We are a consumer toy brand and have our products made under contract. We want a talking metal toy robot for the desk: a small figure that people pose by hand, and that speaks and lights up.

1. We expect to sell 200,000 a year.
2. It stands 100 to 130 mm high. With its arms down it is at most 65 mm wide and 55 mm deep.
3. It weighs at most 170 g with its cells. Whoever picks it up by the body must feel real metal.
4. The head turns all the way round, any number of times. The arms turn a full circle and lift outward by at least 70°. Elbows bend by at least 80°, hips swing at least 70° forward and back, and knees bend at least 50°.
5. Every pose holds by itself, and no joint needs tightening by the user. The robot stands firmly on both feet, and can be balanced on one.
6. The eyes light. It speaks, repeats what it hears, and answers a touch on the top of its head. A button switches it on and off.
7. It runs at 4.5 V on three LR44 cells (each 11.6 mm across and 5.4 mm thick), which we already stock. One set gives at least an hour of talking.
8. A parent can change the cells with a small screwdriver. A child can't reach them without a tool, and no loose screw is left over while the compartment is open.
9. Head, arms and legs withstand the 90 N pull and the 0.34 N·m torque of EN 71-1.
10. The main colours are turquoise, white and black. Moving the joints must not rub colour off.
11. It is used indoors and kept dry.

---

**What the brief loads**

1. **The safety pull governs strength.** The toy weighs at most 1.7 N, but each limb must take 90 N and 0.34 N·m. I size stems and sockets for those.

2. **Standing governs friction.** With its centre of mass over a sole that reaches 20 mm forward, the toy loads an ankle by at most 1.7 N × 20 mm = 34 N·mm. A torso bent level at the hips asks for about 29 N·mm (36 g of head at 57 mm, 56 g of torso at 17 mm).

**Where the metal goes**

3. **Torso and boots are zinc; head and limbs are plastic.** A zinc head would have roughly 8,000 mm² of skin. At 1.3 mm that is 70 g, against 16 g in 1.9 mm ABS, and the toy would pass 170 g. Metal would also screen the touch sensor in the crown.

4. **Heavy boots keep it upright.** I estimate 25 g a boot, which puts the centre of mass about 41 mm up. The heels end 12 mm behind the ankles, so it tips back at atan(12/41) = 16°. ABS boots of the same volume would weigh 4 g each and raise the centre to about 55 mm.

**A head that turns without end**

5. **Everything electric sits in the head.** In the torso, leads would cross the neck and wind up. The chest is also only about 22 mm wide between its shoulder blocks, and the board is 32 mm. No lead crosses a joint.

6. **The head is packed from front to back.** The upright board stands behind the eyes and carries two 3 mm LEDs and the switch. A 20 mm speaker sits behind vents in the rear shell, with the cells in a row below it. The microphone is in the left ear, and a copper foil lies under the crown.

7. **The cell cover keeps its screw.** The M2 screw has a 1.4 mm waist that turns in a 1.7 mm hole, which its thread can't slide through. It enters a brass insert, since parents will open it often.

**Joints that neither pull out nor go slack**

8. **Balls are shut in, not snapped in.** A snap socket has to stretch for assembly, and can stretch again under 90 N. Here two halves close round the neck, hip and ankle balls. The 7.6 mm hip ball sits behind an arch about 6.2 mm wide; the 6 mm neck ball sits over a 4.8 mm opening.

9. **Rubber makes the friction.** In a tight fit of rigid parts, 0.05 mm separates loose from stuck. An O-ring of 1.2 mm cord squeezed by 0.25 mm changes its force by only about a quarter. I estimate 65 N·mm at hip and ankle, 47 at the knee and 25 to 35 at the neck. Rings run dry, because grease would take the friction away.

10. **The shoulder is loaded from outside.** A stud with a 5 mm ball drops through the upper arm, and its ball can't pass the 4 mm throat. A cemented cap closes the hole and carries a silicone pad that presses on the ball.

11. **The stud is tapered, and cast in zinc.** A 90 N pull along the hanging arm bends it: 90 × 3 = 270 N·mm on a 3 mm stem gives 102 MPa. Where the collar grips, the lever is 5.8 mm and the stem 3.74 mm, which also gives 102 MPa; between them it peaks at 106. Damp glass-filled nylon would have little to spare; zinc yields only at about 200 MPa.

12. **One screw sets elbow and wrist.** The forearm halves clamp the upper arm's tongue and the hand's peg. Their seam stays 0.1 mm open, so the screw's torque sets the grip.

13. **The thigh is glass-filled nylon.** At 0.34 N·m its 3.8 mm stem sees 340 / 5.4 = 63 MPa, about all that ABS can bear in bending.

**Making 200,000**

14. **Hard tools for nearly everything.** At an assumed 30 s a shot, one cavity needs about 1,700 hours a year. Milling a torso half for ten minutes would take 33,000.
- Zinc die casting: torso halves, boot halves, neck post, shoulder studs. Torso walls are 1.3 mm, with 2° on cores. Torso and boots are painted, with sockets and seats masked.
- Injection moulding: ABS shells, ears, arms and shins in their own colours; smoked PC lenses; hands in a hard polyurethane elastomer; nylon thighs. Only bezels and eye rings are sprayed.
- Pressed silicone: shoulder pads and microphone sleeve.
- Strip and wire: copper foil, brass contacts, cell spring.
- Sound board: two-layer FR4, with machine-placed parts.
- Bought: seven O-rings, thread-forming screws of 1.4, 1.7 and 2 mm, cover screw and insert, cells, speaker, microphone, LEDs, switch, and three plugs with different numbers of ways, so that none fits the wrong socket.

**Building it**

1. Stake bezels and lenses into the face, cement the eye rings and stick in the foil. Screw in the board.
2. Seat the microphone in the left ear, and the insert, contacts and speaker in the rear shell. Lay the ears and the neck post with its ring in the face. Connect the plugs; the rear leads have slack so that the shell can stand 40 mm off. Close the head with four screws.
3. Close each shin on its thigh and ring, with cement between the halves of its ankle stem, then each boot on its ankle and ring.
4. Close each forearm and stop its screw at 30 N·mm. Drop in the stud, press on the collar, cement the cap.
5. Lay arms, legs and head in the torso front. Press the back on, which crushes small ribs on post, studs and collars and so takes up their play. I estimate 2 kN: 1.8 for 3.6 mm² of zinc ribs at some 500 MPa, and 0.2 for the collars. That is more than the screws can draw, so the press holds while three screws are driven.
6. Fit cells and cover.

For service, the cover takes one screw and the head four. The arms' cemented caps don't come off, and the cemented shins don't open.

**Check against the brief**

1. Volume: met by the processes; one cavity a piece is enough, though pieces used twice in a robot then need 3,300 of a year's 8,760 hours.
2. Size: met: 115 × 58 × 50 mm, where 100 to 130, 65 and 55 are allowed.
3. Mass and feel: the budget is 135 g, but my sum of the pieces is nearer 150 g. Both are under 170 g; weigh the first castings. Torso and boots are metal.
4. Movement: met but for one open point: the arms turn their 360° when lifted outward by about 45°, since a hand raised close to the body meets the ear. If the buyer can't agree to that, the arms must be about half as long. The head turns 360°, arms lift 80° (70° asked), elbows bend 90° (80°), hips swing ±80° (70°) with the leg not splayed and the hands out of its way, knees bend ±60° (50°).
5. Poses: at hip and ankle, friction exceeds the loads above by estimate; to be tested, also after wear. Elbow and wrist aren't shown: ABS creeps, so the grip that remains must be worked out. On both feet it stands firmly, up to 16° back. On one foot, 15° of ankle tilt moves the centre of mass 9 mm sideways, and the sole begins about 2 mm from the middle, so it can be balanced. The sole rises 0.1 mm toward each edge for release from the die, so it can rock by 0.6°, only 0.4 mm at the centre of mass.
6. Functions: speaker, microphone, foil, LEDs and switch are in place; the board's controller and amplifiers aren't in the model yet. Light, speech, repeating, touch and on-off are to be tested with the board's circuit and program.
7. Supply: 4.5 V is met. 120 mAh / 25 mA = 4.8 h on paper, but LR44 cells are rated at under 1 mA, so an hour isn't shown until tested. With 16 ohm in cells and fuse, cells worn to 1.1 V leave 3.3 − 0.4 = 2.9 V. Peaks of 50 mA leave 2.5 V, with nothing to spare for the board's 2.5 V regulator. White LEDs want about 3 V, so the board needs a boost converter.
8. Cell access: met by one M2 screw, whose 2 mm thread the 1.7 mm hole holds back. Whether the cover stays shut in a drop is to be tested.
9. EN 71-1: to be tested. Release waits for it, because a child can choke on an arm, hand or boot that comes off. Four places are thin:
   - The stud sees 106 MPa in the pull, and 340 / 2.65 = 128 MPa if the full torque bends it at a stop, against the 200 MPa at which zinc yields.
   - The wrist peg sees 90 / 9.1 = 10 MPa, close to what soft PVC bears. The hands' polyurethane costs more, but bears some 40 MPa, four times the pull. Bent by the full torque the peg would see 340 / 3.86 = 88 MPa, which it survives only by flexing; before release it must grow from 3.4 to about 4.5 mm, and its head from 4.8 to about 5.9 mm so that it still holds, or the peg must get a stiff core. The peg bent by the full torque, the hold of its head and the wrist's friction have to be tested.
   - The shin's ankle stem is split, and its halves would see up to 51 MPa if they were loose. Cemented together, they bend as one 5.2 mm stem at 340 / 13.8 = 25 MPa; the price is a knee that doesn't open for repair.
   - The elbow's 2 mm trunnions see 45 × 0.55 / 0.785 = 32 MPa in the pull, and ABS yields at about 40. The torque on them must be worked out.
10. Colour: the main colours are met. Nothing can rub off inside the sockets, which are bare; paint at their rims is to be tested.
11. Indoor use: met. The vents and joints are unsealed.

design.py (build123d, millimetres) builds the pieces and their assembly, and ends with product, the parts list, where each made piece names the folder of its shop programs. Its other words: bodies: what moves as one, the first standing still; joins: how the copies of a body hold; joints: a tree, each at 0 in the pose drawn; holds_by: the pair that keeps a setting, or hand, or load; flexible: thin and springy; stops: copies that meet at the end of a range; cables: drawn only; order: each copy with the way it comes from, and how far; show: about six seconds of the product at work; yearly: how many are made in a year; spec: the ratings, loads, sizes and flows of such a product; turn: leaves its place by turning; drives: what moves each axis; tools: tool points with their payload. Part 1 of 3:

FILE: design.py
"""Talking metal toy robot: a hand-posed desk toy with a die-cast torso and boots, and light and sound in its head."""

import math
from bisect import bisect
from functools import cache
from itertools import accumulate

from build123d import *


# ---------------------------------------------------------------- skeleton
HEIGHT, WIDTH, DEPTH = 115, 58, 50
HEAD_Z = 85.5  # ear line, the origin of the head's pieces
NECK_Z = 68.5  # centre of the neck ball
SHOULDER_X, SHOULDER_Z = 21.3, 51.2
HIP_X, HIP_Z = 10.5, 29  # the hip line is the origin of the torso's pieces
KNEE_Z = 16.8
ANKLE_Z = 7
ELBOW = Vector(2.1, -0.4, -8.3)  # from the left shoulder
WRIST = Vector(0, 0.4, -8.9)  # from the elbow
SIDES = {"left": 1, "right": -1}  # the robot's own left lies at +x
ARM_POSE = {"left": 28, "right": 20}  # degrees forward
TOE_OUT = {"left": 0, "right": 3}

# ---------------------------------------------------------------- ranges
NECK_TILT = 10
SHOULDER_SWING, SHOULDER_TWIST = 80, 10
ELBOW_BEND = 90
HIP_PITCH, HIP_SPLAY = 80, 40  # the shin meets the pelvis; the thigh meets the end of its notch
KNEE_BEND = 60
ANKLE_TILT = 15

# ---------------------------------------------------------------- fits and screws
DRAFT, CORE_DRAFT = 1, 2
PLAY = 0.1  # a side, between mouldings
LEAD_IN = 0.3
GRIP, PINCH = 0.02, 0.1  # a forearm's halves sink in on tongue and wrist by the first, a side; their seam stays open by the second, so that the screw clamps both
CRUSH = 0.045  # a side, by which a crush rib stands over its seat
SOCKET_PLAY, SOCKET_SHIFT = 0.07, 0.1  # a socket is larger than its ball, and lies toward its O-ring, so that the ball rests on the lip
LEG_RING, NECK_RING = (4, 1.2), (2.5, 1)  # O-rings, NBR 70: bore and cord
BALL_SQUEEZE, KNEE_SQUEEZE, NECK_SQUEEZE = 0.25, 0.3, 0.22  # of the cord: 65 N mm at hip and ankle, 47 at the knee, 25 to 35 at the neck
SQUEEZE = 0.25  # on the diameter, by which a soft piece grips
OVERRUN = 2  # lofts run so far past their parting plane, and are trimmed to it
NECK_BALL_D, LEG_BALL_D, BALL_CORE_D, STEM_D = 6, 7.6, 2.2, 3.8  # a hip's ball is wider than its arch
HEAD_SCREW, TORSO_SCREW, ARM_SCREW, COVER_SCREW = (2, 8), (2, 6), (1.4, 5), (2, 6)
BOARD_SCREW = LEG_SCREW = BOOT_SCREW = (1.7, 6)
PILOT, ZINC_PILOT = 0.8, 0.93  # of the screw's diameter, at the mouth; in zinc the draft leaves 0.9 at the middle of the thread
BOSS_D, WELL_D, WELL_BOSS_D, WELL_FLOOR = 4.4, 4.2, 6.4, 1.5  # for the screws of head and torso
SPIGOT_H = 0.7
GATE_FLAT = 0.3  # sinks a gate's scar below a face that runs

# ---------------------------------------------------------------- head, outside
HEAD_ROWS = [  # z, half width, depth in front, depth behind, fullness
    (-22, 2, 2, 2, 2.6), (-21.2, 8.6, 8.8, 8.8, 2.8), (-19.3, 13.6, 14, 14, 3.1), (-16.4, 16.8, 17.5, 17.6, 3.5),
    (-12, 18.7, 20.5, 21.1, 3.9), (-4, 19.9, 22.9, 24.4, 4.1), (5, 20.7, 23.2, 25.1, 4.1), (14, 20.4, 21.3, 22.4, 3.8),
    (21.5, 17.8, 17.4, 17.7, 3.2), (26, 13.1, 12.6, 12.6, 2.7), (28.5, 7.4, 7.1, 7.1, 2.4), (HEIGHT - HEAD_Z, 1.2, 1.2, 1.2, 2.4)]
NECK_BULB_R = 7.4
EYE = [(7.9, 19.7), (5.6, 18.2), (4.8, 13.5), (4.4, 8), (4, 2.5), (3.7, -2.6), (5, -5.5), (9, -6.4), (14.4, -4.4), (17.5, 0.2), (18.4, 7), (17.4, 13.4), (13.4, 18)]
LENS = [(8.7, 17), (6.9, 15.4), (6.4, 11), (6, 5.5), (5.6, -0.6), (6.6, -3.1), (9.6, -3.8), (13.8, -1.8), (16, 3.5), (15.9, 10), (13.3, 14.9)]
EYE_DEPTH, BEZEL_PROUD, LENS_PROUD = 0.95, 0.2, 0.3
BEZEL_LAND = 15.1  # blunts the back edge
PUPIL, PUPIL_D, PUPIL_SEAT, PUPIL_SEAT_D = (9.75, 3.6), 2.9, 21.7, 5.7
RING_D, RING_T = 5, 1  # the ring is as wide as a wall that fills
MOUTH_Z, MOUTH_W, MOUTH_H = -16.9, 5, 0.6
JAW_LINE, JAW_GROOVE = (13, -15.2), (0.4, 0.15)  # its ends; width and depth
EAR_D, EAR_X, EAR_TILT = 28, 20, 3
EAR_OUTSIDE = [(EAR_D / 2, 0.2, 2), (12.6, 2.4, 6), (10.6, 3.7, 0.6), (10.1, 3.7), (9.9, 4.4, 0.8), (7.4, 6.2, 0.8),
               (6.7, 6.2), (6.4, 6.7, 0.5)]  # radius, height, blend
EAR_TOP = 6.8
EAR_NOTCH = (7.4, 1.4, 4)  # from radius, width, count

# ---------------------------------------------------------------- head, inside
HEAD_WALL, LIP_H = 1.9, 1
EAR_INSIDE = [(6.4, 5.1, 0.6), (9, 3, 2), (11.6, 1.4, 2), (12.6, -0.2, 2)]
EAR_SKIRT, EAR_HOOK_W, EAR_HOOK_R, EAR_HOOK = -3, 7, 15.2, (-5.9, -4.5)
EAR_RIB_REACH = (9.2, 7.3)  # under and over the ear; the lower rib ties in a screw boss
EAR_LEDGE, EAR_LEDGE_Y = (12, 1.3), 11.6  # width and thickness; it ends so far from the seam, clear of the board
EAR_GUSSET, EAR_GUSSET_Z = (2.8, 1.1), 3.4  # reach and thickness
HEAD_SCREWS = [(s * x, z) for x, z in ((8.6, -15.8), (11.6, 19.8)) for s in (-1, 1)]
HEAD_SPIGOT_D, HEAD_SPIGOT_H = 3.8, 1.7  # they enter before the lip does
SOCKET_D, SOCKET_CORE_D, SOCKET_TOP = 8.2, 4, (6.4, 4.3)  # width and height of the wall over the O-ring
BEZEL_PEGS, LENS_PEGS = [(7.4, 18.2, 14), (9.3, -5.1, 18.3)], [(10.8, 11.5, 16.9), (12.8, -0.7, 17)]  # x, z, depth of the pad behind it
PEG_D, PEG_HEAD, PEG_PAD_D = 1.2, (2.2, 0.5), 3
LENS_BOSS_D, LENS_BOSS_BACK = 7.2, 20.6
LED_TUBE_D, LED_TUBE_MOUTH, LED_BORE = 5.6, 16.8, 3.3
LED_H, LED_LEADS, LED_FOOT = 5.16, 6.5, 15  # soldered in a jig; tip and flange stand 0.4 or more clear, so that nothing loads the leads
MIC_SEAT, PINHOLE_D, SLEEVE_D, SLEEVE_LIP, SLEEVE_L = 5.4, 1.5, 7.8, 0.6, 2.9  # the microphone sits in the left ear
FOIL, FOIL_R, FOIL_AT, FOIL_TILT = (16, 10, 0.1), 24, (-6.6, 25.5), 18
BOARD_Y, BOARD_T, BOARD_CORNER = -11, 1, 1
BOARD = [(-14, -11.6), (14, -11.6), (16.2, -4), (16.2, 13.7), (8.4, 13.7), (8.4, 19), (-8.4, 19), (-8.4, 13.7), (-16.2, 13.7), (-16.2, -4)]
BOARD_SCREWS, BOARD_HOLE_D = [(0, -0.8), (0, 15.8)], 1.9
BOARD_POST, BOARD_POST_D = (14.4, 9), 2.4
BOARD_PEG, BOARD_PEG_D = (12.6, -8.2), 1.3
LED_PITCH, LEAD_HOLE_D = 2.54, 0.9
SOCKETS = {"Rear": (4, (7, -8.6), 180), "Microphone": (3, (-7.4, -8.6), 180), "Foil": (2, (-5.3, 15.3), 90)}  # ways, place, angle; no two plugs are alike
WIRE_D, COIL_Z = 0.6, 4
BUTTON, BUTTON_D, BUTTON_HUB_D, BUTTON_STOP, BUTTON_TIP = (-12.5, 9), 3.6, 5.4, 11, 23.3  # placed as seen from behind
BUTTON_LIFT = 0.7  # between its hub and the shell, so that no sum of tolerances holds the switch down
SPEAKER_Z, SPEAKER_SEAT = 12.2, 13.4
VENTS, VENT_W, VENT_PITCH = (8, 13, 14.5, 13, 8), 1.4, 2.8
CELL_D, CELL_H, CELLS = 11.6, 5.4, 3  # IEC LR44
CELL_Y, CELL_Z, PLUS_U = 14.3, -6, 7.8  # u runs across the head as seen from behind
SPRING_D, SPRING_WIRE, SPRING_COILS = 5.5, 0.45, 2.5
SPRING_L, SPRING_FREE = 3, 5.6  # 3.3 N on the longest cells, 1.6 N on the shortest
PLATE_T, CONTACT_W, PLATE_TOP = 0.3, 6, 17.3
TAG_W, TAG_L, TAG_CORNER, TAG_BEND, TAG_R = 3, 4.4, 0.2, 45, 0.3
WELL_WALL, WELL_BOTTOM = 1.1, 8.4
WELL_U = (PLUS_U - CELLS * CELL_H - SPRING_L - PLATE_T, PLUS_U + PLATE_T)
WELL_Z = (CELL_Z - CELL_D / 2 - 0.15, CELL_Z + CELL_D / 2 + 0.15)
COVER_T, COVER_SCREW_U, COVER_BOSS_D, COVER_SEAT, COVER_TAB_W = 1.2, 12.6, 6.2, 16.4, 4
CELL_RIB_W = 1.1
COVER = [(-12.7, -13), (9.2, -13), (9.2, -9.9), (16.1, -9.9), (16.1, -2.1), (9.2, -2.1), (9.2, 1), (-12.7, 1)]
INSERT_D, INSERT_L = 3, 4  # M2 heat-set insert
COVER_FLOOR, COVER_HOLE_D = 1, 1.7  # the screw's thread is driven through this hole once; its waist then turns in it, and it can't drop out
WAIST_D, WAIST_L = 1.4, 3.6
INSERT_TOP = COVER_SEAT + COVER_FLOOR - WAIST_L  # the thread backs out of the insert before it meets the cover

# ---------------------------------------------------------------- torso
CHEST_ROWS = [  # z, half width, depth in front, depth behind, fullness
    (9.3, 8.6, 6.4, 6, 2.6), (10.9, 11.6, 8.7, 8, 2.6), (12.5, 14.1, 10, 9, 2.7), (14.4, 16.1, 11, 9.8, 2.8), (16.7, 16.9, 11.7, 10.4, 3),
    (20, 16.6, 12, 10.8, 3.2), (25, 16.3, 11.3, 10.6, 3.3), (28.6, 15.9, 9.8, 9.6, 3.2), (30.7, 14.2, 8.5, 8.5, 2.9),
    (32.2, 10.4, 7.3, 7.3, 2.6), (33.7, 7.4, 6.2, 6.2, 2.4)]
BELLY_ROWS = [(-4.6, 3.7, 6, 5.5, 4), (-3.8, 4.5, 7.6, 6.8, 4.5), (0, 6, 9.3, 8.2, 5), (5, 7.8, 9.7, 8.6, 5), (6.8, 8.7, 9.2, 8.3, 4.5),
              (8.8, 10.6, 8.6, 7.9, 3.2), (11.5, 11.2, 8.4, 7.7, 3), (14.5, 11.2, 8.4, 7.7, 3)]
PELVIS_ROWS = [(-3.2, 14.8, 4.6, 4.6, 2.6), (-1.5, 16.3, 6, 6, 2.6), (2, 17.2, 7.3, 7.3, 2.6), (5, 16.4, 7, 7, 2.5),
               (7.6, 13.9, 5.4, 5.4, 2.4), (9.2, 9.6, 3, 3, 2.4)]
TORSO_WALL = 1.3
ARCH_D, ARCH_Z = 6.2, -0.9
BREAST_PLATE = [(0, 14.9), (6, 15.5), (10.6, 18), (12.9, 22.5), (13.7, 27.4), (12.1, 29.7), (7.4, 31.4), (0, 31.8)]  # its left half
BREAST_PROUD = 0.45
SHIELD_W, SHIELD_Z, SHIELD_PROUD, SHIELD_BEVEL = 4.8, (21.9, 32.3), 1.3, 0.8
SHIELD_RIBS, SHIELD_RIB, SHIELD_RIB_PITCH, SHIELD_RIB_Z = 5, (3.6, 0.9), 1.7, 24.4
DIMPLES, DIMPLE_D, DIMPLE_RING_D = [(s * 5.1, z) for z in (22.2, 29.8) for s in (-1, 1)], 1.2, 2
CHEST_SLOT, CHEST_SLOT_W, SLOT_BEADS = [(11.4, 28.2), (10.5, 23.2), (8.4, 21.1)], 0.7, 7
PANEL, PANEL_PROUD = [(-2.6, -3.3), (2.6, -3.3), (3.7, 4.5), (-3.7, 4.5)], 0.3
PANEL_DOT, PANEL_DOT_D, PANEL_BARS, PANEL_BAR_H = (1.7, 2.8), 2.2, [(4.4, 0.2), (4.1, -1.1), (3.8, -2.4)], 0.6
COLLAR_D, COLLAR_X, COLLAR_DISH_R = 11.4, (12.4, 17.6), 5.7
COLLAR_LUG = (4, 6.6, 1.1)  # width, reach, thickness
COLLAR_RIB_D, COLLAR_RIB_L = 0.8, 2.2  # crush ribs
SHOULDER_BALL_D, SHOULDER_STEM_D, SOCKET_THROAT_D = 5, 3, 4
STUD_NECK, STUD_TAPER = 3, 7.5  # from so far behind the ball's centre the stem widens by this half angle, up to its shank
STUD_KEY, STUD_KEY_X = 2.6, (10.9, 12.3)  # across the flats of its seat
POST_KEY, POST_KEY_Z, POST_FOOT, NECK_PLATE_Z = 3, (28.6, 31.9), (7, 1.3), 30.3
TORSO_SCREWS, TORSO_SCREW_SEAT = [(-6, 19), (6, 19), (0, 1.2)], SPIGOT_H + WELL_FLOOR
HIP_SEAT = (5.4, 5.2)  # the walls of the hip sockets begin at this x, and reach this z

# ---------------------------------------------------------------- arm
PAULDRON = [(0, -3.5), (4.2, -3.5, 0.6), (4.8, -2.6, 2), (5.2, -0.6), (5.05, 0.9, 3), (4.7, 1.7, 0.3), (4.35, 1.8), (3.6, 3.2, 2.5), (2.5, 3.9, 0.5),
            (2.2, 3.9), (1.9, 4.5, 0.6), (0, 4.7)]  # radius, x, blend
CAP_D, CAP_SEAT = 6.6, 2  # the cap that shuts the ball in
SEAT_ANGLE, SLOT_FLARE = 30, 14  # half angles of the ball's seat and of the stem's slot
PAD_D, PAD_T, PAD_SQUEEZE = 2.8, 1.5, 0.45  # 7 N: 15 to 25 N mm at the shoulder
TONGUE_W, TONGUE_R, TONGUE_FRONT, ELBOW_SWEEP_R = 4, 2.2, 0.5, 3.8
HEEL = 3.4  # over the forearm's back wall the shank reaches so far behind the pivot
TRUNNION_D, TRUNNION_L = 2, 1.1
FOREARM_ROWS = [(WRIST.Z, 3.3, 3.5, 3.5, 2.6, WRIST.Y), (-8, 3.7, 3.9, 3.9, 2.6, WRIST.Y), (-4, 4.05, 4.35, 4.35, 2.6, WRIST.Y),
                (0, 3.95, 4.3, 4.3, 2.6, WRIST.Y), (3.6, 3.7, 4, 4, 2.6, WRIST.Y)]  # z, half depth, outward, inward, fullness, centre
FOREARM_TOP = [(-5, -0.6), (-3.2, 0.5), (-2.4, 2), (-1, 2.8), (1.5, 2.8), (5.5, 1.2)]  # y, z
FOREARM_BADGE, FOREARM_BADGE_Z = [(0, 2), (2.2, 2), (2, 3.65, 0.4), (1.3, 3.85, 2), (0, 3.95)], -4
ARM_SCREW_AT, ARM_SCREW_SEAT, ARM_WELL_D, ARM_SPIGOT_D = (WRIST.Y, -3.6), 2.5, 3.3, 3
ARM_DOWELS, DOWEL_D = [(WRIST.Y + s * 2.6, -3.9) for s in (-1, 1)], 1.1
WRIST_D, WRIST_L, WRIST_HEAD = 3.4, 1.9, (4.8, 0.9)
WRIST_ROOM = 0.5  # over the peg's head, where its gate's scar turns
PALM_D, PALM_Z, PALM_BACK, PALM_FRONT, CUFF_D = 11.2, -5.6, 4.1, 3.3, 6.4
PALM_HOLLOW = [(3.5, 3.4), (2.2, -0.4), (0, -0.8)]  # radius, y
HAND_PADS, HAND_PAD_AT = [(6.2, 4.1), (4.4, 4.7), (2.6, 5.1)], (0.3, -5.2)  # size, height
FINGER_X, FINGER_EXTRA = 2.35, 0.5  # the outer finger is the longer
FINGER = [((0, -9.8), (0.1, -12.4), 2.5), ((0.15, -13.9), (0.6, -15.8), 3.1), ((1.15, -17.9), (2, -19.9), 3.05)]  # (y, z) to (y, z), diameter
THUMB = [((-4.6, -3.6), (-7.1, -3.6), 2.8), ((-8.3, -4.4), (-9.5, -6.4), 2.6), ((-10.2, -8.2), (-10.6, -10), 3)]  # (x, z) to (x, z), diameter
THUMB_ROOT, THUMB_CURL = (-5.2, -3.6), (0.3, 0.33)  # it curls toward the palm, by so much for each mm inward and downward

# ---------------------------------------------------------------- leg
KNEE_EYE_R, KNEE_EYE_W, KNEE_PIVOT_D, KNEE_SCREW_SEAT, LEG_WELL_D = 4.8, 4.5, 3.8, 4.7, 3.5
KNEE_RING_SEAT, KNEE_RING_SEAT_D = KNEE_EYE_W / 2 + LEG_RING[1] - KNEE_SQUEEZE, 7
ANKLE_STEM_D, ANKLE_DOWEL_D, ANKLE_BOSS_D = 5.2, 3.4, 9.8
SHIN = [(6.3, 0), (6.2, 2.6, 1.5), (4.5, 4.5, 0.8), (3.6, 4.6), (3.4, 5.3, 0.3), (2.9, 5.4), (2.7, 6.2, 0.4), (0, 6.2)]  # radius, x, blend
SHIN_DIMPLES, SHIN_DIMPLE_AT, SHIN_DIMPLE_D = 8, (6.1, 4.2), 2.4
BOOT_ROWS = [  # z, half length, half width (twice), fullness, centre
    (1.2, 15.8, 8.8, 8.8, 3.2, -3.3), (3, 15.7, 8.7, 8.7, 3.2, -3.3), (5, 15.1, 8.5, 8.5, 3.2, -3), (6.3, 13.1, 8.2, 8.2, 3.2, -1.3),
    (8, 10.4, 7.6, 7.6, 3.1, 1), (10, 7.9, 6.8, 6.8, 3, 2.8), (12.4, 5.2, 5.2, 5.2, 2.8, 4)]
WELT_ROWS = [(-0.2, 15.7, 8.7, 8.7, 3.2, -3.3), (0.7, 16.3, 9.3, 9.3, 3.2, -3.3), (1.8, 16.3, 9.3, 9.3, 3.2, -3.3), (2.7, 15.3, 8.3, 8.3, 3.2, -3.3)]
SOLE_DRAFT = 0.6
INSTEP = [(-16.6, 4.4), (-2, 4.4), (-2, 11.6), (-15.8, 5.9)]  # y, z
INSTEP_TIERS = [(5.6, 0), (3.3, 0.45)]  # half width, lift
LACES, LACE_D, LACE_W, LACE_RUN = 7, 0.7, 3.8, (-14.4, -7.2)
ANKLE_DISH = [(3.4, 2.45), (4.2, 2.75, 2), (5.2, 3.15, 6), (6.5, 3.9, 6), (8, 5.1, 3), (8.8, 6.9)]  # radius, height over the ankle, blend
BOOT_SCREWS, BOOT_SCREW_SEAT = [(6.4, 5), (-8.3, 4.2)], 2
BOOT_BOSSES = [(6.6, 9.2), (5, 8.9)]  # round bosses over the screws: diameter, height
BOOT_ROOM = [(0, [(-17.2, 1.6), (0, 1.6), (0, 8.3), (-4.4, 8.3), (-16.2, 4)]),
             (6.1, [(-13.8, 1.85), (0, 1.85), (0, 7.2), (-3, 7.2), (-13, 3.5)])]  # x and outline
BOOT_WEB, ANKLE_BLOCK_Y = 0.8, -3.9  # the web that ties the front boss to sole and instep, as a share of the boss; where the block under the ankle begins
HEEL_CORE, ARCH_CORE, BOOT_CORE_L = ((9.4, 2.9), 2.4), ((-4.9, 2.3), 1.8), 5  # place and diameter of the cored holes in the outer and the inner half


# ================================================================ shapes that many pieces use
FRONT = Plane((0, 0, 0), (1, 0, 0), (0, -1, 0))  # x across, y up, normal to the front
BACK = Plane((0, 0, 0), (-1, 0, 0), (0, 1, 0))
OUTER = Plane((0, 0, 0), (0, 1, 0), (1, 0, 0))  # x to the rear, y up, normal to the robot's left
INNER = Plane((0, 0, 0), (0, -1, 0), (-1, 0, 0))


def slope(degrees):
    return math.tan(math.radians(degrees))


def faired(rows, count):
    """Rows at even steps along the natural cubic spline through the given ones."""
    steps = [math.dist(a[:4], b[:4]) for a, b in zip(rows, rows[1:])]
    marks, columns = [0, *accumulate(steps)], []
    for values in zip(*rows):
        bends = [0] * len(rows)
        for k in [*range(1, len(steps))] * 30:
            turn = (values[k + 1] - values[k]) / steps[k] - (values[k] - values[k - 1]) / steps[k - 1]
            bends[k] = (6 * turn - steps[k - 1] * bends[k - 1] - steps[k] * bends[k + 1]) / (2 * (steps[k - 1] + steps[k]))
        columns.append([])
        for run in (marks[-1] * i / (count - 1) for i in range(count)):
            k = min(bisect(marks, run), len(steps)) - 1
            t = (run - marks[k]) / steps[k]
            sag = ((1 - t) ** 3 - (1 - t)) * bends[k] + (t ** 3 - t) * bends[k + 1]
            columns[-1].append((1 - t) * values[k] + t * values[k + 1] + sag * steps[k] ** 2 / 6)
    return list(zip(*columns))


def section(plane, z, half, depth, full, centre, lean, crown):
    """A D-shaped level section that stands out of the parting plane by depth, and leans in by its draft."""
    lean = min(lean, 0.3 * half / depth)
    turns = [k * math.pi / 400 for k in range(201)]
    rises = [depth * math.sin(t) ** (2 / full) for t in turns]
    side = [(half + lean * OVERRUN, -OVERRUN), *(((half - lean * r) * abs(math.cos(t)) ** (2 / crown), r) for t, r in zip(turns, rises))]
    fine = [Vector(centre + u, z, v) for u, v in side + [(-u, v) for u, v in side[-2::-1]]]
    run = [0, *accumulate((b - a).length for a, b in zip(fine, fine[1:]))]
    spots = [(bisect(run, s := run[-1] * k / 20) - 1, s) for k in range(1, 20)]
    points = [fine[0], *(fine[i] + (fine[i + 1] - fine[i]) * ((s - run[i]) / (run[i + 1] - run[i])) for i, s in spots), fine[-1]]
    ways = [Vector(-lean, 0, way).normalized() * (run[-1] / 20) for way in (1, -1)]
    curve = Edge.make_spline(points, ways, parameters=list(range(21)), scale=False)
    return plane * Wire([curve, Edge.make_line(fine[-1], fine[0])])


def half_body(rows, plane, draft=DRAFT, crown=2.4, count=16, past=0):
    """A smooth half solid on one side of a parting plane, lofted upward through rows. crown: 2 is round across, 4 nearly flat."""
    first = plane in (FRONT, OUTER)
    rows = faired([(*r, 0)[:6] for r in rows], count)
    near = [(rows[max(k - 1, 0)], rows[min(k + 1, count - 1)]) for k in range(count)]
    steep = [min(math.hypot(1, (abs(b[1] - a[1]) + abs(b[5] - a[5])) / (b[0] - a[0])), 4) for a, b in near]
    sections = [section(plane, z, half, one if first else other, full, centre if first else -centre, slope(draft) * s, crown)
                for (z, half, one, other, full, centre), s in zip(rows, steep)]
    return (Solid.make_loft(sections) - beyond(plane, -past)).solid()


def inset(rows, wall):
    """The rows of a rounded body, shrunk by wall in all three directions."""
    low, high = rows[0][0], rows[-1][0]
    shrink = [1 - wall / max(r[k] for r in rows) for k in (1, 2, 3)]
    return [(low + wall + (r[0] - low) * (1 - 2 * wall / (high - low)), *(v * f for v, f in zip(r[1:4], shrink)), *r[4:]) for r in rows]


def hollow(rows, wall):
    """The rows of the room inside a blunt body."""
    return [(z, *(v - wall for v in r[1:4]), *r[4:]) for (z, *_), r in zip(inset(rows, wall), rows)]


def block(x, y, z):
    """A box between three pairs of limits."""
    (x0, x1), (y0, y1), (z0, z1) = sorted(x), sorted(y), sorted(z)
    return Solid.make_box(x1 - x0, y1 - y0, z1 - z0, Plane((x0, y0, z0)))


def beyond(plane, level=0):
    """All that lies behind a plane."""
    return plane * block((-60, 60), (-60, 60), (-60, level))


def polygon(points):
    return Face(Wire.make_polygon([Vector(*p) for p in points]))


def blended(points):
    """A polygon through (u, v) points; a third number rounds that corner."""
    corners, turns = [Vector(*p[:2]) for p in points], []
    for before, corner, after, given in zip(corners[-1:] + corners, corners, corners[1:] + corners[:1], points):
        if len(given) == 2:
            turns.append([corner])
            continue
        a, b, radius = (before - corner).normalized(), (after - corner).normalized(), given[2]
        half = math.radians(a.get_angle(b)) / 2
        middle = corner + (a + b).normalized() * (radius / math.sin(half) - radius)
        turns.append([corner + a * radius / math.tan(half), middle, corner + b * radius / math.tan(half)])
    arcs = [Edge.make_three_point_arc(*turn) for turn in turns if len(turn) == 3]
    return Face(Wire(arcs + [Edge.make_line(turn[-1], following[0]) for turn, following in zip(turns, turns[1:] + turns[:1])]))


def turned(plane, profile, at=(0, 0)):
    """A solid of revolution about the plane's normal, through (radius, height) points, blended where they have a third number."""
    return plane * Pos(*at) * Solid.revolve(Plane.XZ * blended(profile), 360, Axis.Z)


def pin(plane, at, d, start, end, draft=DRAFT):
    """A round boss or core pin along the plane's normal: d across at start, and narrowing toward end by its draft."""
    return turned(plane, [(0, start), (d / 2, start), (d / 2 - abs(end - start) * slope(draft), end), (0, end)], at)


def spigot(plane, at, d, root, tip, draft=DRAFT):
    """A pin with a lead-in at its tip."""
    r, lead = d / 2 - abs(tip - root) * slope(draft), math.copysign(LEAD_IN, tip - root)
    return turned(plane, [(0, root), (d / 2, root), (r, tip - lead), (r - LEAD_IN, tip), (0, tip)], at)


def recess(plane, at, d, mouth, floor, draft=0, lead_in=LEAD_IN):
    """A hole with a lead-in at its mouth."""
    r, lead = d / 2, math.copysign(lead_in, floor - mouth)
    return turned(plane, [(0, mouth - lead), (r + lead_in, mouth - lead), (r + lead_in, mouth), (r, mouth + lead),
                          (r - abs(floor - mouth) * slope(draft), floor), (0, floor)], at)


def rib(plane, across, up, start, end, draft=DRAFT):
    """A rectangular rib or pocket along the plane's normal: between its limits at start, and narrowing toward end by its draft."""
    (u0, u1), (v0, v1) = sorted(across), sorted(up)
    ends = [Wire.make_polygon([(u0 + e, v0 + e, h), (u1 - e, v0 + e, h), (u1 - e, v1 - e, h), (u0 + e, v1 - e, h)])
            for h, e in ((start, 0), (end, abs(end - start) * slope(draft)))]
    return plane * Solid.make_loft(ends, ruled=True)


def prism(plane, face, start, end):
    """A flat shape drawn along the plane's normal."""
    return plane * Solid.extrude(Pos(0, 0, start) * face, (0, 0, end - start))


def loop(points, grow=0):
    """The face inside a closed spline through points that run anticlockwise, moved outward by grow."""
    curve = Edge.make_spline([Vector(*p) for p in points], periodic=True)
    spots = [k / 36 for k in range(36)]
    return Face(Wire([Edge.make_spline([curve.position_at(t) + curve.tangent_at(t).cross(Vector(0, 0, grow)) for t in spots], periodic=True)]))


def rounded(points, radius):
    return blended([(*p, radius) for p in points])


def oblong(across, up, radius):
    return rounded([(across[0], up[0]), (across[1], up[0]), (across[1], up[1]), (across[0], up[1])], radius)


def disc(at, d):
    return Pos(*at) * Face(Wire.make_circle(d / 2))


def ruled(plane, levels):
    """A solid along the plane's normal, straight from one (height, flat shape) to the next."""
    return plane * Solid.make_loft([Pos(0, 0, h) * face.outer_wire() for h, face in levels], ruled=True)


def ball(d, plane=Plane.XY, at=(0, 0)):
    """A sphere with its poles on the plane's normal."""
    return plane * Pos(*at) * Solid.make_sphere(d / 2)


def ring_rise(ball_d, ring, squeeze):
    """How far from a ball's centre an O-ring lies that the ball squeezes by so much."""
    bore, cord = ring
    return math.sqrt(((ball_d + cord) / 2 - squeeze) ** 2 - ((bore + cord) / 2) ** 2)


def ball_socket(plane, at, ball_d, ring, squeeze, way):
    """Room for a ball, and for the O-ring over it (way 1) or under it (way -1) that presses it on the socket's lip."""
    (bore, cord), (u, z) = ring, at
    rise, r = ring_rise(ball_d, ring, squeeze), bore / 2 + cord
    seat = [(0, rise - cord), (r, rise - cord), (r, rise + cord / 2 - 0.02), (0, rise + cord / 2 + 0.08)]
    return ball(ball_d + 2 * SOCKET_PLAY, plane, (u, z + way * SOCKET_SHIFT)) + turned(Plane(plane.from_local_coords(at), z_dir=(0, 0, way)), seat)


def diamond(flats):
    return Rot(Z=45) * polygon([(x * flats / 2, y * flats / 2) for x, y in ((-1, -1), (1, -1), (1, 1), (-1, 1))])


def crush_key(flats, low, high):
    """A square key on edge, along z. The V-seats of the torso's halves close on it, and crush a rib near each of its ends."""
    body, crest = diamond(flats - 2 * PLAY), diamond(flats + 2 * CRUSH)
    ribs = [level for z in (low + 0.35, high - 0.35) for level in ((z - 0.25, body), (z, crest), (z + 0.25, body))]
    return ruled(Plane.XY, [(low - 0.5, body), *ribs, (high + 0.5, body)])


def bead(start, end, d):
    """A rod with round ends, between the centres of those ends."""
    way, r = Vector(end) - Vector(start), d / 2
    length, c = way.length, r * math.sqrt(0.5)
    outline = Wire([Edge.make_three_point_arc((0, 0, -r), (c, 0, -c), (r, 0, 0)), Edge.make_line((r, 0, 0), (r, 0, length)),
                    Edge.make_three_point_arc((r, 0, length), (c, 0, length + c), (0, 0, length + r)), Edge.make_line((0, 0, length + r), (0, 0, -r))])
    return Plane(start, z_dir=way) * Solid.revolve(Face(outline), 360, Axis.Z)


def swept_stem(plane, d, first, last, start, end, reach=12):
    """The room that a stem of diameter d sweeps about the plane's origin, between two angles from straight down."""
    ways = [Vector(math.sin(a), -math.cos(a)) for a in map(math.radians, (first, (first + last) / 2, last))]
    across = [Vector(-w.Y, w.X) * d / 2 for w in ways]
    return prism(plane, polygon([-across[0], ways[0] * reach - across[0], ways[1] * reach * 1.5, ways[2] * reach + across[2], across[2]]), start, end)


def both(shape):
    """A feature on the robot's left, and its twin on the right."""
    return [shape, shape.mirror(Plane.YZ)]


def mirrored(part):
    with BuildPart() as other:
        add(part.mirror(Plane.YZ))
    return other.part


# ================================================================ head
NECK = (0, NECK_Z - HEAD_Z)
EAR_PLACE = Pos(EAR_X, 0, 0) * Rot(Y=EAR_TILT)


@cache
def head_body(side, wall=0):
    """The face (side 1) or the back of the head (side -1), or what lies wall inside it."""
    return half_body(inset(HEAD_ROWS, wall), FRONT if side > 0 else BACK, count=26, past=1.5)


def head_skin(side, face, outer, inner):
    """What lies within a flat shape, between two depths under the head's surface."""
    return (prism(FRONT if side > 0 else BACK, face, 6, 30) & head_body(side, outer)) - head_body(side, inner)


def eye_pocket():
    return prism(FRONT, loop(EYE), BEZEL_LAND - PLAY, 30) - head_body(1, EYE_DEPTH)


def ear_holes():
    return both(EAR_PLACE * pin(OUTER, (0, 0), EAR_D + 2 * PLAY, EAR_HOOK[1] + 0.2, 8, 0))


def ear_ribs(plane):
    """Ribs over and under each ear hole, notched for the ear's hooks."""
    x = plane.x_dir.X
    notch = rib(plane, (x * (EAR_HOOK[0] - PLAY), x * (EAR_HOOK[1] + PLAY)), (-20, 20), -0.1, EAR_HOOK_W / 2 + PLAY, 0.7)
    ribs = [rib(plane, (-x * reach, x * 3), (s * (EAR_D / 2 + 0.3), s * (EAR_HOOK_R + 0.2)), 0, 20, -0.6) - notch for s, reach in zip((-1, 1), EAR_RIB_REACH)]
    return [r for one in ribs for r in both(EAR_PLACE * one)]


def ear_ledges(plane):
    """A ledge in each ear hole, on two gussets. The ear's skirt bears on it when the ear is pushed or fallen on."""
    x, top, (width, thickness), (reach, web) = plane.x_dir.X, EAR_SKIRT - PLAY, EAR_LEDGE, EAR_GUSSET
    r = EAR_D / 2 + PLAY
    seat = turned(OUTER, [(0, top - r * slope(DRAFT)), (r, top), (r, 8), (0, 8)])
    ledge = rib(plane, (x * (top + thickness), x * (top - thickness)), (-width / 2, width / 2), EAR_LEDGE_Y, 22, -0.6) - seat
    gussets = [rib(plane, (x * (top - thickness / 2), x * (top - reach)), (z - web / 2, z + web / 2), EAR_LEDGE_Y, 22, -0.6) for z in (-EAR_GUSSET_Z, EAR_GUSSET_Z)]
    return both((EAR_PLACE * (ledge + gussets)) & head_body(1 if plane == FRONT else -1, HEAD_WALL - 0.6))


def neck_opening():
    """The hole under the neck ball. The head comes to rest on the chest before its cone meets the post."""
    r = STEM_D / 2 / math.cos(math.radians(NECK_TILT)) + 1.5 * PLAY
    return turned(Plane.XY.offset(NECK[1]), [(0, 0), (r, 0), (r + 9 * slope(NECK_TILT), -9), (0, -9)])


def neck_socket(plane):
    return ball_socket(plane, NECK, NECK_BALL_D, NECK_RING, NECK_SQUEEZE, 1)


def neck_boss(plane):
    width, height = SOCKET_TOP
    over_ring = rib(plane, (-width / 2, width / 2), (NECK[1], NECK[1] + height), 0, 28, -0.5)
    return pin(plane, NECK, SOCKET_D, 0, 28, -0.5) + over_ring - pin(plane, NECK, SOCKET_CORE_D, 0, 28, 0.5)


def foil_place():
    """The middle of the land inside the crown; its z points into the head."""
    return Pos(0, *FOIL_AT) * Rot(X=180 + FOIL_TILT)


def mouth_slit():
    return ruled(FRONT, [(h, oblong((-MOUTH_W / 2 - e, MOUTH_W / 2 + e), (MOUTH_Z - MOUTH_H / 2 - e, MOUTH_Z + MOUTH_H / 2 + e), 0.25 + e))
                         for h, e in ((13.5, -0.04), (25, 0.1))])


def jaw_line():
    (x, z), width = JAW_LINE, JAW_GROOVE[0] / 2
    arcs = [Edge.make_three_point_arc((-x, z + e), (0, MOUTH_Z + e), (x, z + e)) for e in (-width, width)]
    return Face(Wire([*arcs, *(Edge.make_line((s * x, z - width), (s * x, z + width)) for s in (-1, 1))]))


def face_fittings():
    """All that stands on the inside of the face."""
    with BuildPart() as fittings:
        add([pin(FRONT, at, BOSS_D, 0, 25, -0.5) for at in HEAD_SCREWS])
        add([pin(FRONT, at, BOSS_D - 0.6, -BOARD_Y, 25, -0.5) for at in BOARD_SCREWS])
        add(both(pin(FRONT, BOARD_POST, BOARD_POST_D, -BOARD_Y, 25, -DRAFT)))  # they carry the board when the button is pressed
        add(both(pin(FRONT, BOARD_PEG, BOARD_POST_D + 0.4, -BOARD_Y, 25, -DRAFT) + spigot(FRONT, BOARD_PEG, BOARD_PEG_D, 0.5 - BOARD_Y, -BOARD_Y - BOARD_T - 0.6)))
        add(ear_ribs(FRONT))
        add(both(pin(FRONT, PUPIL, LENS_BOSS_D + 2.2, LENS_BOSS_BACK - 1.3, 25, -DRAFT) + pin(FRONT, PUPIL, LED_TUBE_D, LED_TUBE_MOUTH, 20, -DRAFT)))
        add([pad for x, z, depth in BEZEL_PEGS + LENS_PEGS for pad in both(pin(FRONT, (x, z), PEG_PAD_D, depth, 25, -DRAFT))])
        land = foil_place() * pin(FRONT, (0, FOIL_R), 2 * FOIL_R, -20, 20, 0)
        add(rib(FRONT, (-FOIL[0] / 2 - 0.5, FOIL[0] / 2 + 0.5), (20.5, 30), 1, 16, -0.5) - land)
        add(neck_boss(FRONT))
        add(head_body(1, HEAD_WALL - 0.5), mode=Mode.INTERSECT)
        add([spigot(FRONT, at, HEAD_SPIGOT_D, 0.5, PLAY - HEAD_SPIGOT_H) for at in HEAD_SCREWS])
    return fittings.part


@cache
def make_face_shell():
    with BuildPart() as shell:
        add(head_body(1))
        add(ball(2 * NECK_BULB_R, FRONT, NECK))
        add(beyond(FRONT), mode=Mode.SUBTRACT)
        add(head_body(-1, HEAD_WALL / 2 + PLAY / 2) & block((-30, 30), (-0.5, LIP_H), (-30, 35)))  # lip
        add(head_body(1, HEAD_WALL), mode=Mode.SUBTRACT)
        add(face_fittings())
        add(both(eye_pocket()), mode=Mode.SUBTRACT)
        add(ear_holes(), mode=Mode.SUBTRACT)
        add(ear_ledges(FRONT))
        add(both(pin(FRONT, PUPIL, LENS_BOSS_D + 2 * PLAY, LENS_BOSS_BACK - PLAY, 25, -DRAFT)), mode=Mode.SUBTRACT)
        add(both(recess(FRONT, PUPIL, LED_BORE, LED_TUBE_MOUTH, 22)), mode=Mode.SUBTRACT)
        add([hole for x, z, depth in BEZEL_PEGS + LENS_PEGS for hole in both(pin(FRONT, (x, z), PEG_D + 2 * PLAY, depth - 1, 25, 0))], mode=Mode.SUBTRACT)
        add(prism(FRONT, jaw_line(), 6, 25) - head_body(1, JAW_GROOVE[1]), mode=Mode.SUBTRACT)
        add(mouth_slit(), mode=Mode.SUBTRACT)
        add([neck_socket(FRONT), neck_opening()], mode=Mode.SUBTRACT)
        add([pin(FRONT, at, PILOT * HEAD_SCREW[0], -HEAD_SPIGOT_H, HEAD_SCREW[1] - HEAD_SPIGOT_H, 0.5) for at in HEAD_SCREWS], mode=Mode.SUBTRACT)
        add([pin(FRONT, at, PILOT * BOARD_SCREW[0], -BOARD_Y, BOARD_SCREW[1] - BOARD_Y, 0.5) for at in BOARD_SCREWS], mode=Mode.SUBTRACT)
    return shell.part


def screw_well(plane, at, seat, d=WELL_D, hole=HEAD_SCREW[0] + 2 * PLAY):
    """The well that a screw is driven down, and the hole through its floor."""
    return turned(plane, [(0, -3), (hole / 2, -3), (hole / 2, seat), (d / 2, seat), (d / 2 + 28 * slope(DRAFT), seat + 28), (0, seat + 28)], at)


def cover_outline(grow=0):
    return rounded([(u + math.copysign(grow, u), z + math.copysign(grow, z - CELL_Z)) for u, z in COVER], 1.4)


def vents():
    middles = [SPEAKER_Z + (k - len(VENTS) // 2) * VENT_PITCH for k in range(len(VENTS))]
    return [prism(BACK, oblong((-w / 2, w / 2), (z - VENT_W / 2, z + VENT_W / 2), VENT_W / 2 - 0.05), SPEAKER_SEAT, 30) for w, z in zip(VENTS, middles)]


def cover_tab_window():
    return rib(BACK, (COVER[0][0] - 0.25, WELL_U[0] + 0.5), (CELL_Z - COVER_TAB_W / 2 - 0.2, CELL_Z + COVER_TAB_W / 2 + 0.2), PLATE_TOP, 30, -0.8)


def tag_slots():
    """Slots in the well's floor, through which the contacts' tags pass."""
    width = (CELL_Z - TAG_W / 2 - PLAY, CELL_Z + TAG_W / 2 + PLAY)
    return [rib(BACK, (u, u + s * (PLATE_T + 2 * PLAY)), width, WELL_BOTTOM - WELL_WALL - 0.5, WELL_BOTTOM + 0.5, 0) for u, s in zip(WELL_U, (1, -1))]


def cell_well():
    """The contacts lean on its ends."""
    return rib(BACK, WELL_U, WELL_Z, WELL_BOTTOM, 30, -0.6)


@cache
def make_rear_shell():
    screw = (COVER_SCREW_U, CELL_Z)
    with BuildPart() as fittings:
        add([pin(BACK, at, WELL_BOSS_D, 0, 28, -DRAFT) for at in HEAD_SCREWS])
        add(both(BACK * Pos(*HEAD_SCREWS[-1]) * Rot(Z=35) * rib(Plane.XY, (2, 7), (-1.5, 1.5), 0.3, 28, -DRAFT)))  # they tie the upper wells to the wall
        add(ear_ribs(BACK))
        add(neck_boss(BACK))
        add(rib(BACK, (WELL_U[0] - WELL_WALL, WELL_U[1] + WELL_WALL), (WELL_Z[0] - WELL_WALL, WELL_Z[1] + WELL_WALL), WELL_BOTTOM - WELL_WALL, 28, -0.6))
        add(pin(BACK, screw, COVER_BOSS_D + 2.4, COVER_SEAT - WELL_WALL, 28, -DRAFT))
        add(pin(BACK, screw, 2 * INSERT_D + 1.4, INSERT_TOP - INSERT_L - LEAD_IN, 20, -DRAFT))
        add(pin(BACK, BUTTON, BUTTON_D + 2.4, BUTTON_STOP, 28, -0.6))
        add(pin(BACK, (0, SPEAKER_Z), SPEAKER_D + 2.2, SPEAKER_SEAT - 1.8, 28, -DRAFT))
        add(rib(BACK, (-6, 6), (WELL_Z[1] + 0.5, SPEAKER_Z - 9), SPEAKER_SEAT - 1.6, 28, -DRAFT))  # it fills the wedge between the well and the speaker's ring
        r = SPEAKER_D / 2
        add(turned(BACK, [(0, 11), (r + 2 * PLAY, 11), (r + PLAY, SPEAKER_SEAT), (r - 0.9, SPEAKER_SEAT), (r - 1.2, 28), (0, 28)], (0, SPEAKER_Z)), mode=Mode.SUBTRACT)
        add(head_body(-1, HEAD_WALL - 0.4), mode=Mode.INTERSECT)
    with BuildPart() as shell:
        add(head_body(-1))
        add(ball(2 * NECK_BULB_R, BACK, NECK))
        add(beyond(BACK), mode=Mode.SUBTRACT)
        add(head_body(-1, HEAD_WALL), mode=Mode.SUBTRACT)
        add(head_body(-1, HEAD_WALL / 2 - PLAY / 2) & block((-30, 30), (-1, LIP_H + 0.15), (-30, 35)), mode=Mode.SUBTRACT)  # rebate for the lip
        add(fittings.part - (block((-30, 30), (-1, LIP_H + 0.15), (-30, 35)) - head_body(1, HEAD_WALL + 0.15)))
        add(ear_holes(), mode=Mode.SUBTRACT)
        add(ear_ledges(BACK))
        add([neck_socket(BACK), neck_opening()], mode=Mode.SUBTRACT)
        add([screw_well(BACK, at, HEAD_SPIGOT_H + WELL_FLOOR) + recess(BACK, at, HEAD_SPIGOT_D + 2 * PLAY, 0, HEAD_SPIGOT_H) for at in HEAD_SCREWS], mode=Mode.SUBTRACT)
        add(vents(), mode=Mode.SUBTRACT)
        add(recess(BACK, BUTTON, BUTTON_D + 0.3, BUTTON_STOP, 30, -0.6, 0.5), mode=Mode.SUBTRACT)
        # cell well, and the seat of its cover
        add(ruled(BACK, [(6, cover_outline(-0.05)), (30, cover_outline(0.3))]) - head_body(-1, COVER_T + 0.03), mode=Mode.SUBTRACT)
        add([cell_well(), *tag_slots()], mode=Mode.SUBTRACT)
        add(cover_tab_window(), mode=Mode.SUBTRACT)
        under_tab = rib(BACK, (COVER[0][0] - 1.7, COVER[0][0]), (CELL_Z - COVER_TAB_W / 2 - 0.2, CELL_Z + COVER_TAB_W / 2 + 0.2), 15, 30, 0.8)
        add(under_tab & head_body(-1, 1), mode=Mode.SUBTRACT)
        add(pin(BACK, screw, COVER_BOSS_D + 0.5, COVER_SEAT, 30, -DRAFT), mode=Mode.SUBTRACT)
        # the insert goes in from the inside, against a shoulder; over it is room for the screw's thread
        add([recess(BACK, screw, INSERT_D + 0.04, INSERT_TOP - INSERT_L - LEAD_IN, INSERT_TOP, 0.8), recess(BACK, screw, COVER_SCREW[0] + 0.4, COVER_SEAT, INSERT_TOP - 1)], mode=Mode.SUBTRACT)
    return shell.part


def cover_land():
    """What is cut from the back of the cover, so that its steep end is blunt."""
    return beyond(Plane((0, COVER_SEAT + 0.55, CELL_Z), z_dir=(0, 1, -slope(20))))


@cache
def make_cell_cover():
    screw = (COVER_SCREW_U, CELL_Z)
    tab = oblong((COVER[0][0] - 1.2, COVER[0][0] + 1.3), (CELL_Z - COVER_TAB_W / 2, CELL_Z + COVER_TAB_W / 2), 0.4)
    with BuildPart() as cover:
        add(head_skin(-1, cover_outline(), 0, COVER_T) - cover_land())
        add(head_skin(-1, tab, 1.12, 2.1))
        over_cells = rib(BACK, (PLUS_U - CELLS * CELL_H + 0.6, PLUS_U - 1), (CELL_Z - CELL_RIB_W / 2, CELL_Z + CELL_RIB_W / 2), CELL_Y + CELL_D / 2 + PLAY, 28, -DRAFT)
        add(over_cells & head_body(-1, COVER_T / 2))
        add(pin(BACK, screw, COVER_BOSS_D, COVER_SEAT - 1, 28, -DRAFT) & head_body(-1, COVER_T / 2))
        add([screw_well(BACK, screw, COVER_SEAT + COVER_FLOOR, hole=COVER_HOLE_D), beyond(BACK, COVER_SEAT)], mode=Mode.SUBTRACT)
    return cover.part

@cache
def make_ear_cap():
    r, (low, high) = EAR_D / 2, EAR_HOOK
    start, width, count = EAR_NOTCH
    hole, bore, mouth = PINHOLE_D / 2, (SLEEVE_D - SQUEEZE) / 2, MIC_SEAT - SLEEVE_L
    pocket = [(hole, EAR_TOP), (hole, MIC_SEAT), (bore, MIC_SEAT), (bore, mouth + 0.3), (bore + 0.2, mouth),
              (bore + 1, mouth), (bore + 1.1, MIC_SEAT - 0.1, 0.3)]
    with BuildPart() as ear:
        add(turned(Plane.XY, [(r - 1.2, EAR_SKIRT), (r, EAR_SKIRT), *EAR_OUTSIDE, *pocket, *EAR_INSIDE]))
        hooks = turned(Plane.XY, [(r - 1.2, EAR_SKIRT + 0.5), (r - 1.2, low), (EAR_HOOK_R, low), (EAR_HOOK_R, high), (r - 0.1, high), (r - 0.1, EAR_SKIRT + 0.5)])
        add(hooks & block((-20, 20), (-EAR_HOOK_W / 2, EAR_HOOK_W / 2), (-9, 0)))
        with PolarLocations(0, count):
            add(prism(FRONT, polygon([(start, 5.85), (10, 4), (10, 8), (start, 8)]), -width / 2, width / 2), mode=Mode.SUBTRACT)
    return ear.part


def pegs(spots, headed):
    """Pegs behind a bezel or lens: staked to a head on their pads, or as they are moulded."""
    d, h = PEG_HEAD
    shanks = [spigot(FRONT, (x, z), PEG_D, 25, depth - (h - 0.1 if headed else h * (d / PEG_D) ** 2 + 0.1), 0) & head_body(1, EYE_DEPTH / 2) for x, z, depth in spots]
    return shanks + [pin(FRONT, (x, z), d, depth, depth - h, 0) for x, z, depth in spots if headed]


@cache
def make_left_bezel(headed=True):
    with BuildPart() as bezel:
        add(head_skin(1, loop(EYE, -PLAY), -BEZEL_PROUD, EYE_DEPTH - 0.02))
        add([prism(FRONT, loop(LENS), 5, 31), beyond(FRONT, BEZEL_LAND)], mode=Mode.SUBTRACT)
        add(pegs(BEZEL_PEGS, headed))
    return bezel.part


def pupil_recess():
    return pin(FRONT, PUPIL, PUPIL_SEAT_D, PUPIL_SEAT, 25, -5)


@cache
def make_left_lens(headed=True):
    """It is closed: the LED shines through the pupil, a low dome in a round recess."""
    r, top = PUPIL_D / 2, PUPIL_SEAT + RING_T
    with BuildPart() as lens:
        add(head_skin(1, loop(LENS, -PLAY), -LENS_PROUD, EYE_DEPTH - 0.02))
        add(pin(FRONT, PUPIL, LENS_BOSS_D, 25, LENS_BOSS_BACK, 0.5) & head_body(1, EYE_DEPTH / 2))
        add(pin(FRONT, PUPIL, PUPIL_SEAT_D - 0.4, PUPIL_SEAT, LENS_BOSS_BACK + 0.3, -10))
        add(pupil_recess(), mode=Mode.SUBTRACT)
        add(turned(FRONT, [(0, PUPIL_SEAT - 0.5), (r, PUPIL_SEAT - 0.5), (r, top - 0.3, 0.5), (r / 2, top, 2), (0, top)], PUPIL))
        add(pegs(LENS_PEGS, headed))
    return lens.part


def make_right_bezel(headed=True):
    return mirrored(make_left_bezel(headed))


def make_right_lens(headed=True):
    return mirrored(make_left_lens(headed))


def make_eye_ring():
    """It is cemented round the lens's pupil, and its edges are rounded on one side only."""
    bore, r = PUPIL_D / 2 + 0.03, RING_D / 2
    with BuildPart() as ring:
        add(turned(Plane.XY, [(bore, 0), (r, 0), (r, RING_T, 0.2), (bore, RING_T, 0.2)]))
    return ring.part


def make_button():
    """Pressed on the switch's plunger; z = 0 is the plunger's end. Its hub can't pass the hole in the shell."""
    hub, tip = BUTTON_STOP - BUTTON_LIFT - PLUNGER_Y, BUTTON_TIP - PLUNGER_Y
    r, socket = BUTTON_D / 2, TACT_SWITCH_BUTTON / 2 - 0.025
    with BuildPart() as button:
        add(turned(Plane.XY, [(socket + LEAD_IN, -2.8), (BUTTON_HUB_D / 2 + 0.15, -2.8), (BUTTON_HUB_D / 2, hub), (r + 0.05, hub), (r - 0.07, tip - 0.6),
                              (r - 0.6, tip - 0.1), (0, tip), (0, hub - 1.5), (1, hub - 1.5), (1.15, 0), (socket, 0), (socket, -2.5)]))
    return button.part


def make_mic_sleeve():
    r, bore, port = SLEEVE_D / 2, (ELECTRET_MIC_D - SQUEEZE) / 2, ELECTRET_MIC_FELT / 2 + 0.1
    with BuildPart() as sleeve:
        add(turned(Plane.XY, [(port, 0), (r - 0.2, 0), (r, 0.3), (r, SLEEVE_L), (bore, SLEEVE_L), (bore, SLEEVE_LIP), (port, SLEEVE_LIP)]))
    return sleeve.part


def make_touch_foil():
    length, width, t = FOIL
    with BuildPart() as foil:
        with BuildSketch(Plane.XZ):
            with BuildLine():
                CenterArc((0, FOIL_R), FOIL_R, -90 - math.degrees(length / 2 / FOIL_R), math.degrees(length / FOIL_R))
                offset(amount=t, side=Side.LEFT)
            make_face()
        extrude(amount=width / 2, both=True)
    return foil.part


def contact_outline():
    """A contact's plate and tag, in the flat; y = 0 stands on the well's floor."""
    half = [(TAG_W / 2, -TAG_L), (TAG_W / 2, 0), (CONTACT_W / 2, 0), (CONTACT_W / 2, PLATE_TOP - WELL_BOTTOM)]
    return half + [(-x, y) for x, y in half[::-1]]


TAG_HOLE = ((0, TAG_W / 2 - TAG_L), 0.8)
TAG_ROOT, TAG_ALLOWANCE = -WELL_WALL, math.radians(TAG_BEND) * (TAG_R + PLATE_T / 2)
TAG_AXIS = Axis((0, TAG_ROOT, PLATE_T + TAG_R), (-1, 0, 0))
TAG_BENT = Pos(TAG_AXIS.position) * Rot(X=-TAG_BEND) * Pos(Vector(0, TAG_ALLOWANCE) - TAG_AXIS.position)


def make_cell_contact(bent=True):
    """Its tag is bent over under the well's floor, once it is in its slot."""
    with BuildPart() as blank:
        with BuildSketch() as outline:
            Polygon(*contact_outline(), align=None)
            fillet(outline.vertices(), TAG_CORNER)
            with Locations(TAG_HOLE[0]):
                Circle(TAG_HOLE[1] / 2, mode=Mode.SUBTRACT)
        extrude(amount=PLATE_T)
    if not bent:
        return blank.part
    with BuildPart() as contact:
        add(blank.part - beyond(BACK, TAG_ROOT))
        revolve(contact.faces().sort_by(Axis.Y)[0], TAG_AXIS, TAG_BEND)
        add(TAG_BENT * (blank.part & beyond(BACK, TAG_ROOT - TAG_ALLOWANCE)))
    return contact.part


def make_cell_spring():
    with BuildPart() as spring:
        with BuildSketch():
            Circle(SPRING_D / 2)
            Circle(SPRING_D / 2 - SPRING_WIRE, mode=Mode.SUBTRACT)
        extrude(amount=SPRING_L)
    return spring.part


def board_holes():
    """Each hole as (x, y, diameter), on the board as seen from behind."""
    leds = [(s * PUPIL[0] + e * LED_PITCH / 2, PUPIL[1], LEAD_HOLE_D) for s in (-1, 1) for e in (-1, 1)]
    switch = [(BUTTON[0] + s * TACT_SWITCH_PY / 2, BUTTON[1] + e * TACT_SWITCH_PX / 2, 1.1) for s in (-1, 1) for e in (-1, 1)]
    return leds + switch + [(*at, BOARD_HOLE_D) for at in BOARD_SCREWS] + [(s * BOARD_PEG[0], BOARD_PEG[1], BOARD_PEG_D + PLAY) for s in (-1, 1)]


def make_board():
    with BuildPart() as board:
        with BuildSketch():
            add(rounded(BOARD, BOARD_CORNER))
            for x, y, d in board_holes():
                with Locations((x, y)):
                    Circle(d / 2, mode=Mode.SUBTRACT)
        extrude(amount=BOARD_T)
    return board.part


# ================================================================ torso
SHOULDER = (0, SHOULDER_Z - HIP_Z)
TORSO_PARTS = [(CHEST_ROWS, dict(count=22)), (BELLY_ROWS, dict(crown=4, count=18)), (PELVIS_ROWS, dict(count=12))]


@cache
def torso_body(side, k):
    """The chest, belly or pelvis (k = 0, 1, 2), in front (side 1) or behind (side -1)."""
    rows, style = TORSO_PARTS[k]
    return half_body(rows, FRONT if side > 0 else BACK, draft=1.5, **style)


@cache
def fine_rows(k):
    return faired(TORSO_PARTS[k][0], 80)


def front_depth(k, x, z):
    """How far the chest or belly stands before its parting."""
    rows = fine_rows(k)
    n = min(max(bisect([row[0] for row in rows], z), 1), len(rows) - 1)
    t = (z - rows[n - 1][0]) / (rows[n][0] - rows[n - 1][0])
    _, half, front, _, full = (a + t * (b - a) for a, b in zip(rows[n - 1], rows[n]))
    return front * (1 - (abs(x) / (half - 0.3)) ** TORSO_PARTS[k][1].get("crown", 2.4)) ** (1 / full)


def bevelled(k, face, low, high, run):
    """A flat shape drawn through the chest or belly. Between two heights over the skin its wall leans: out by run at the foot, or at the top if run is negative."""
    points = face.outer_wire().positions([n / 40 for n in range(40)])
    outward = [(b - a).normalized().cross(Vector(0, 0, 1)) for a, b in zip(points[-1:] + points, points[1:] + points[:1])]
    way = math.copysign(1, sum(n.dot(p) for p, n in zip(points, outward)))
    foot, top = ([p + n * way * max(grow, 0) for p, n in zip(points, outward)] for grow in (run, -run))
    rings = [[(p.X, p.Y, 1) for p in foot], [(p.X, p.Y, front_depth(k, p.X, p.Y) + low - 0.2) for p in foot],
             [(p.X, p.Y, front_depth(k, p.X, p.Y) + high + 0.2) for p in top], [(p.X, p.Y, 17) for p in top]]
    edges = [Edge.make_spline(ring, periodic=True, parameters=list(range(41))) for ring in rings]
    return FRONT * Solid(Shell([Face(Wire([edges[0]])), *map(Face.make_surface_from_curves, edges, edges[1:]), Face(Wire([edges[-1]]))]))


def skin(k, proud):
    return Pos(0, -proud, 0) * torso_body(1, k)


def relief(k, face, low, high, run):
    """A flat shape that rises from one height over the chest or belly to another."""
    return bevelled(k, face, low, high, run) & skin(k, high)


def arches(plane):
    """The openings in which the thighs swing."""
    levels = [(h, oblong((HIP_X - r, HIP_X + r), (-12, ARCH_Z + r), r - 0.05)) for h, r in ((-1, ARCH_D / 2 - 0.1), (12, ARCH_D / 2 + 0.15))]
    return both(ruled(plane, levels))


def splay_notches():
    return both(Pos(HIP_X, 0, 0) * Rot(Y=-HIP_SPLAY) * pin(Plane.XY, (0, 0), STEM_D + 2 * PLAY, -2, -8, 0))


def collar_seats(plane):
    r = COLLAR_D / 2 + PLAY
    return both(turned(OUTER if plane == FRONT else INNER, [(0, COLLAR_X[0] - 0.3), (r, COLLAR_X[0] - 0.05), (r, COLLAR_X[1]), (0, COLLAR_X[1])], SHOULDER))


def neck_dish():
    return ball(2 * NECK_BULB_R + 0.3, FRONT, (0, NECK_Z - HIP_Z)) & block((-9, 9), (-9, 9), (30, 34))


def hip_sockets(plane):
    return [ball_socket(plane, (s * HIP_X, 0), LEG_BALL_D, LEG_RING, BALL_SQUEEZE, 1) for s in (-1, 1)]
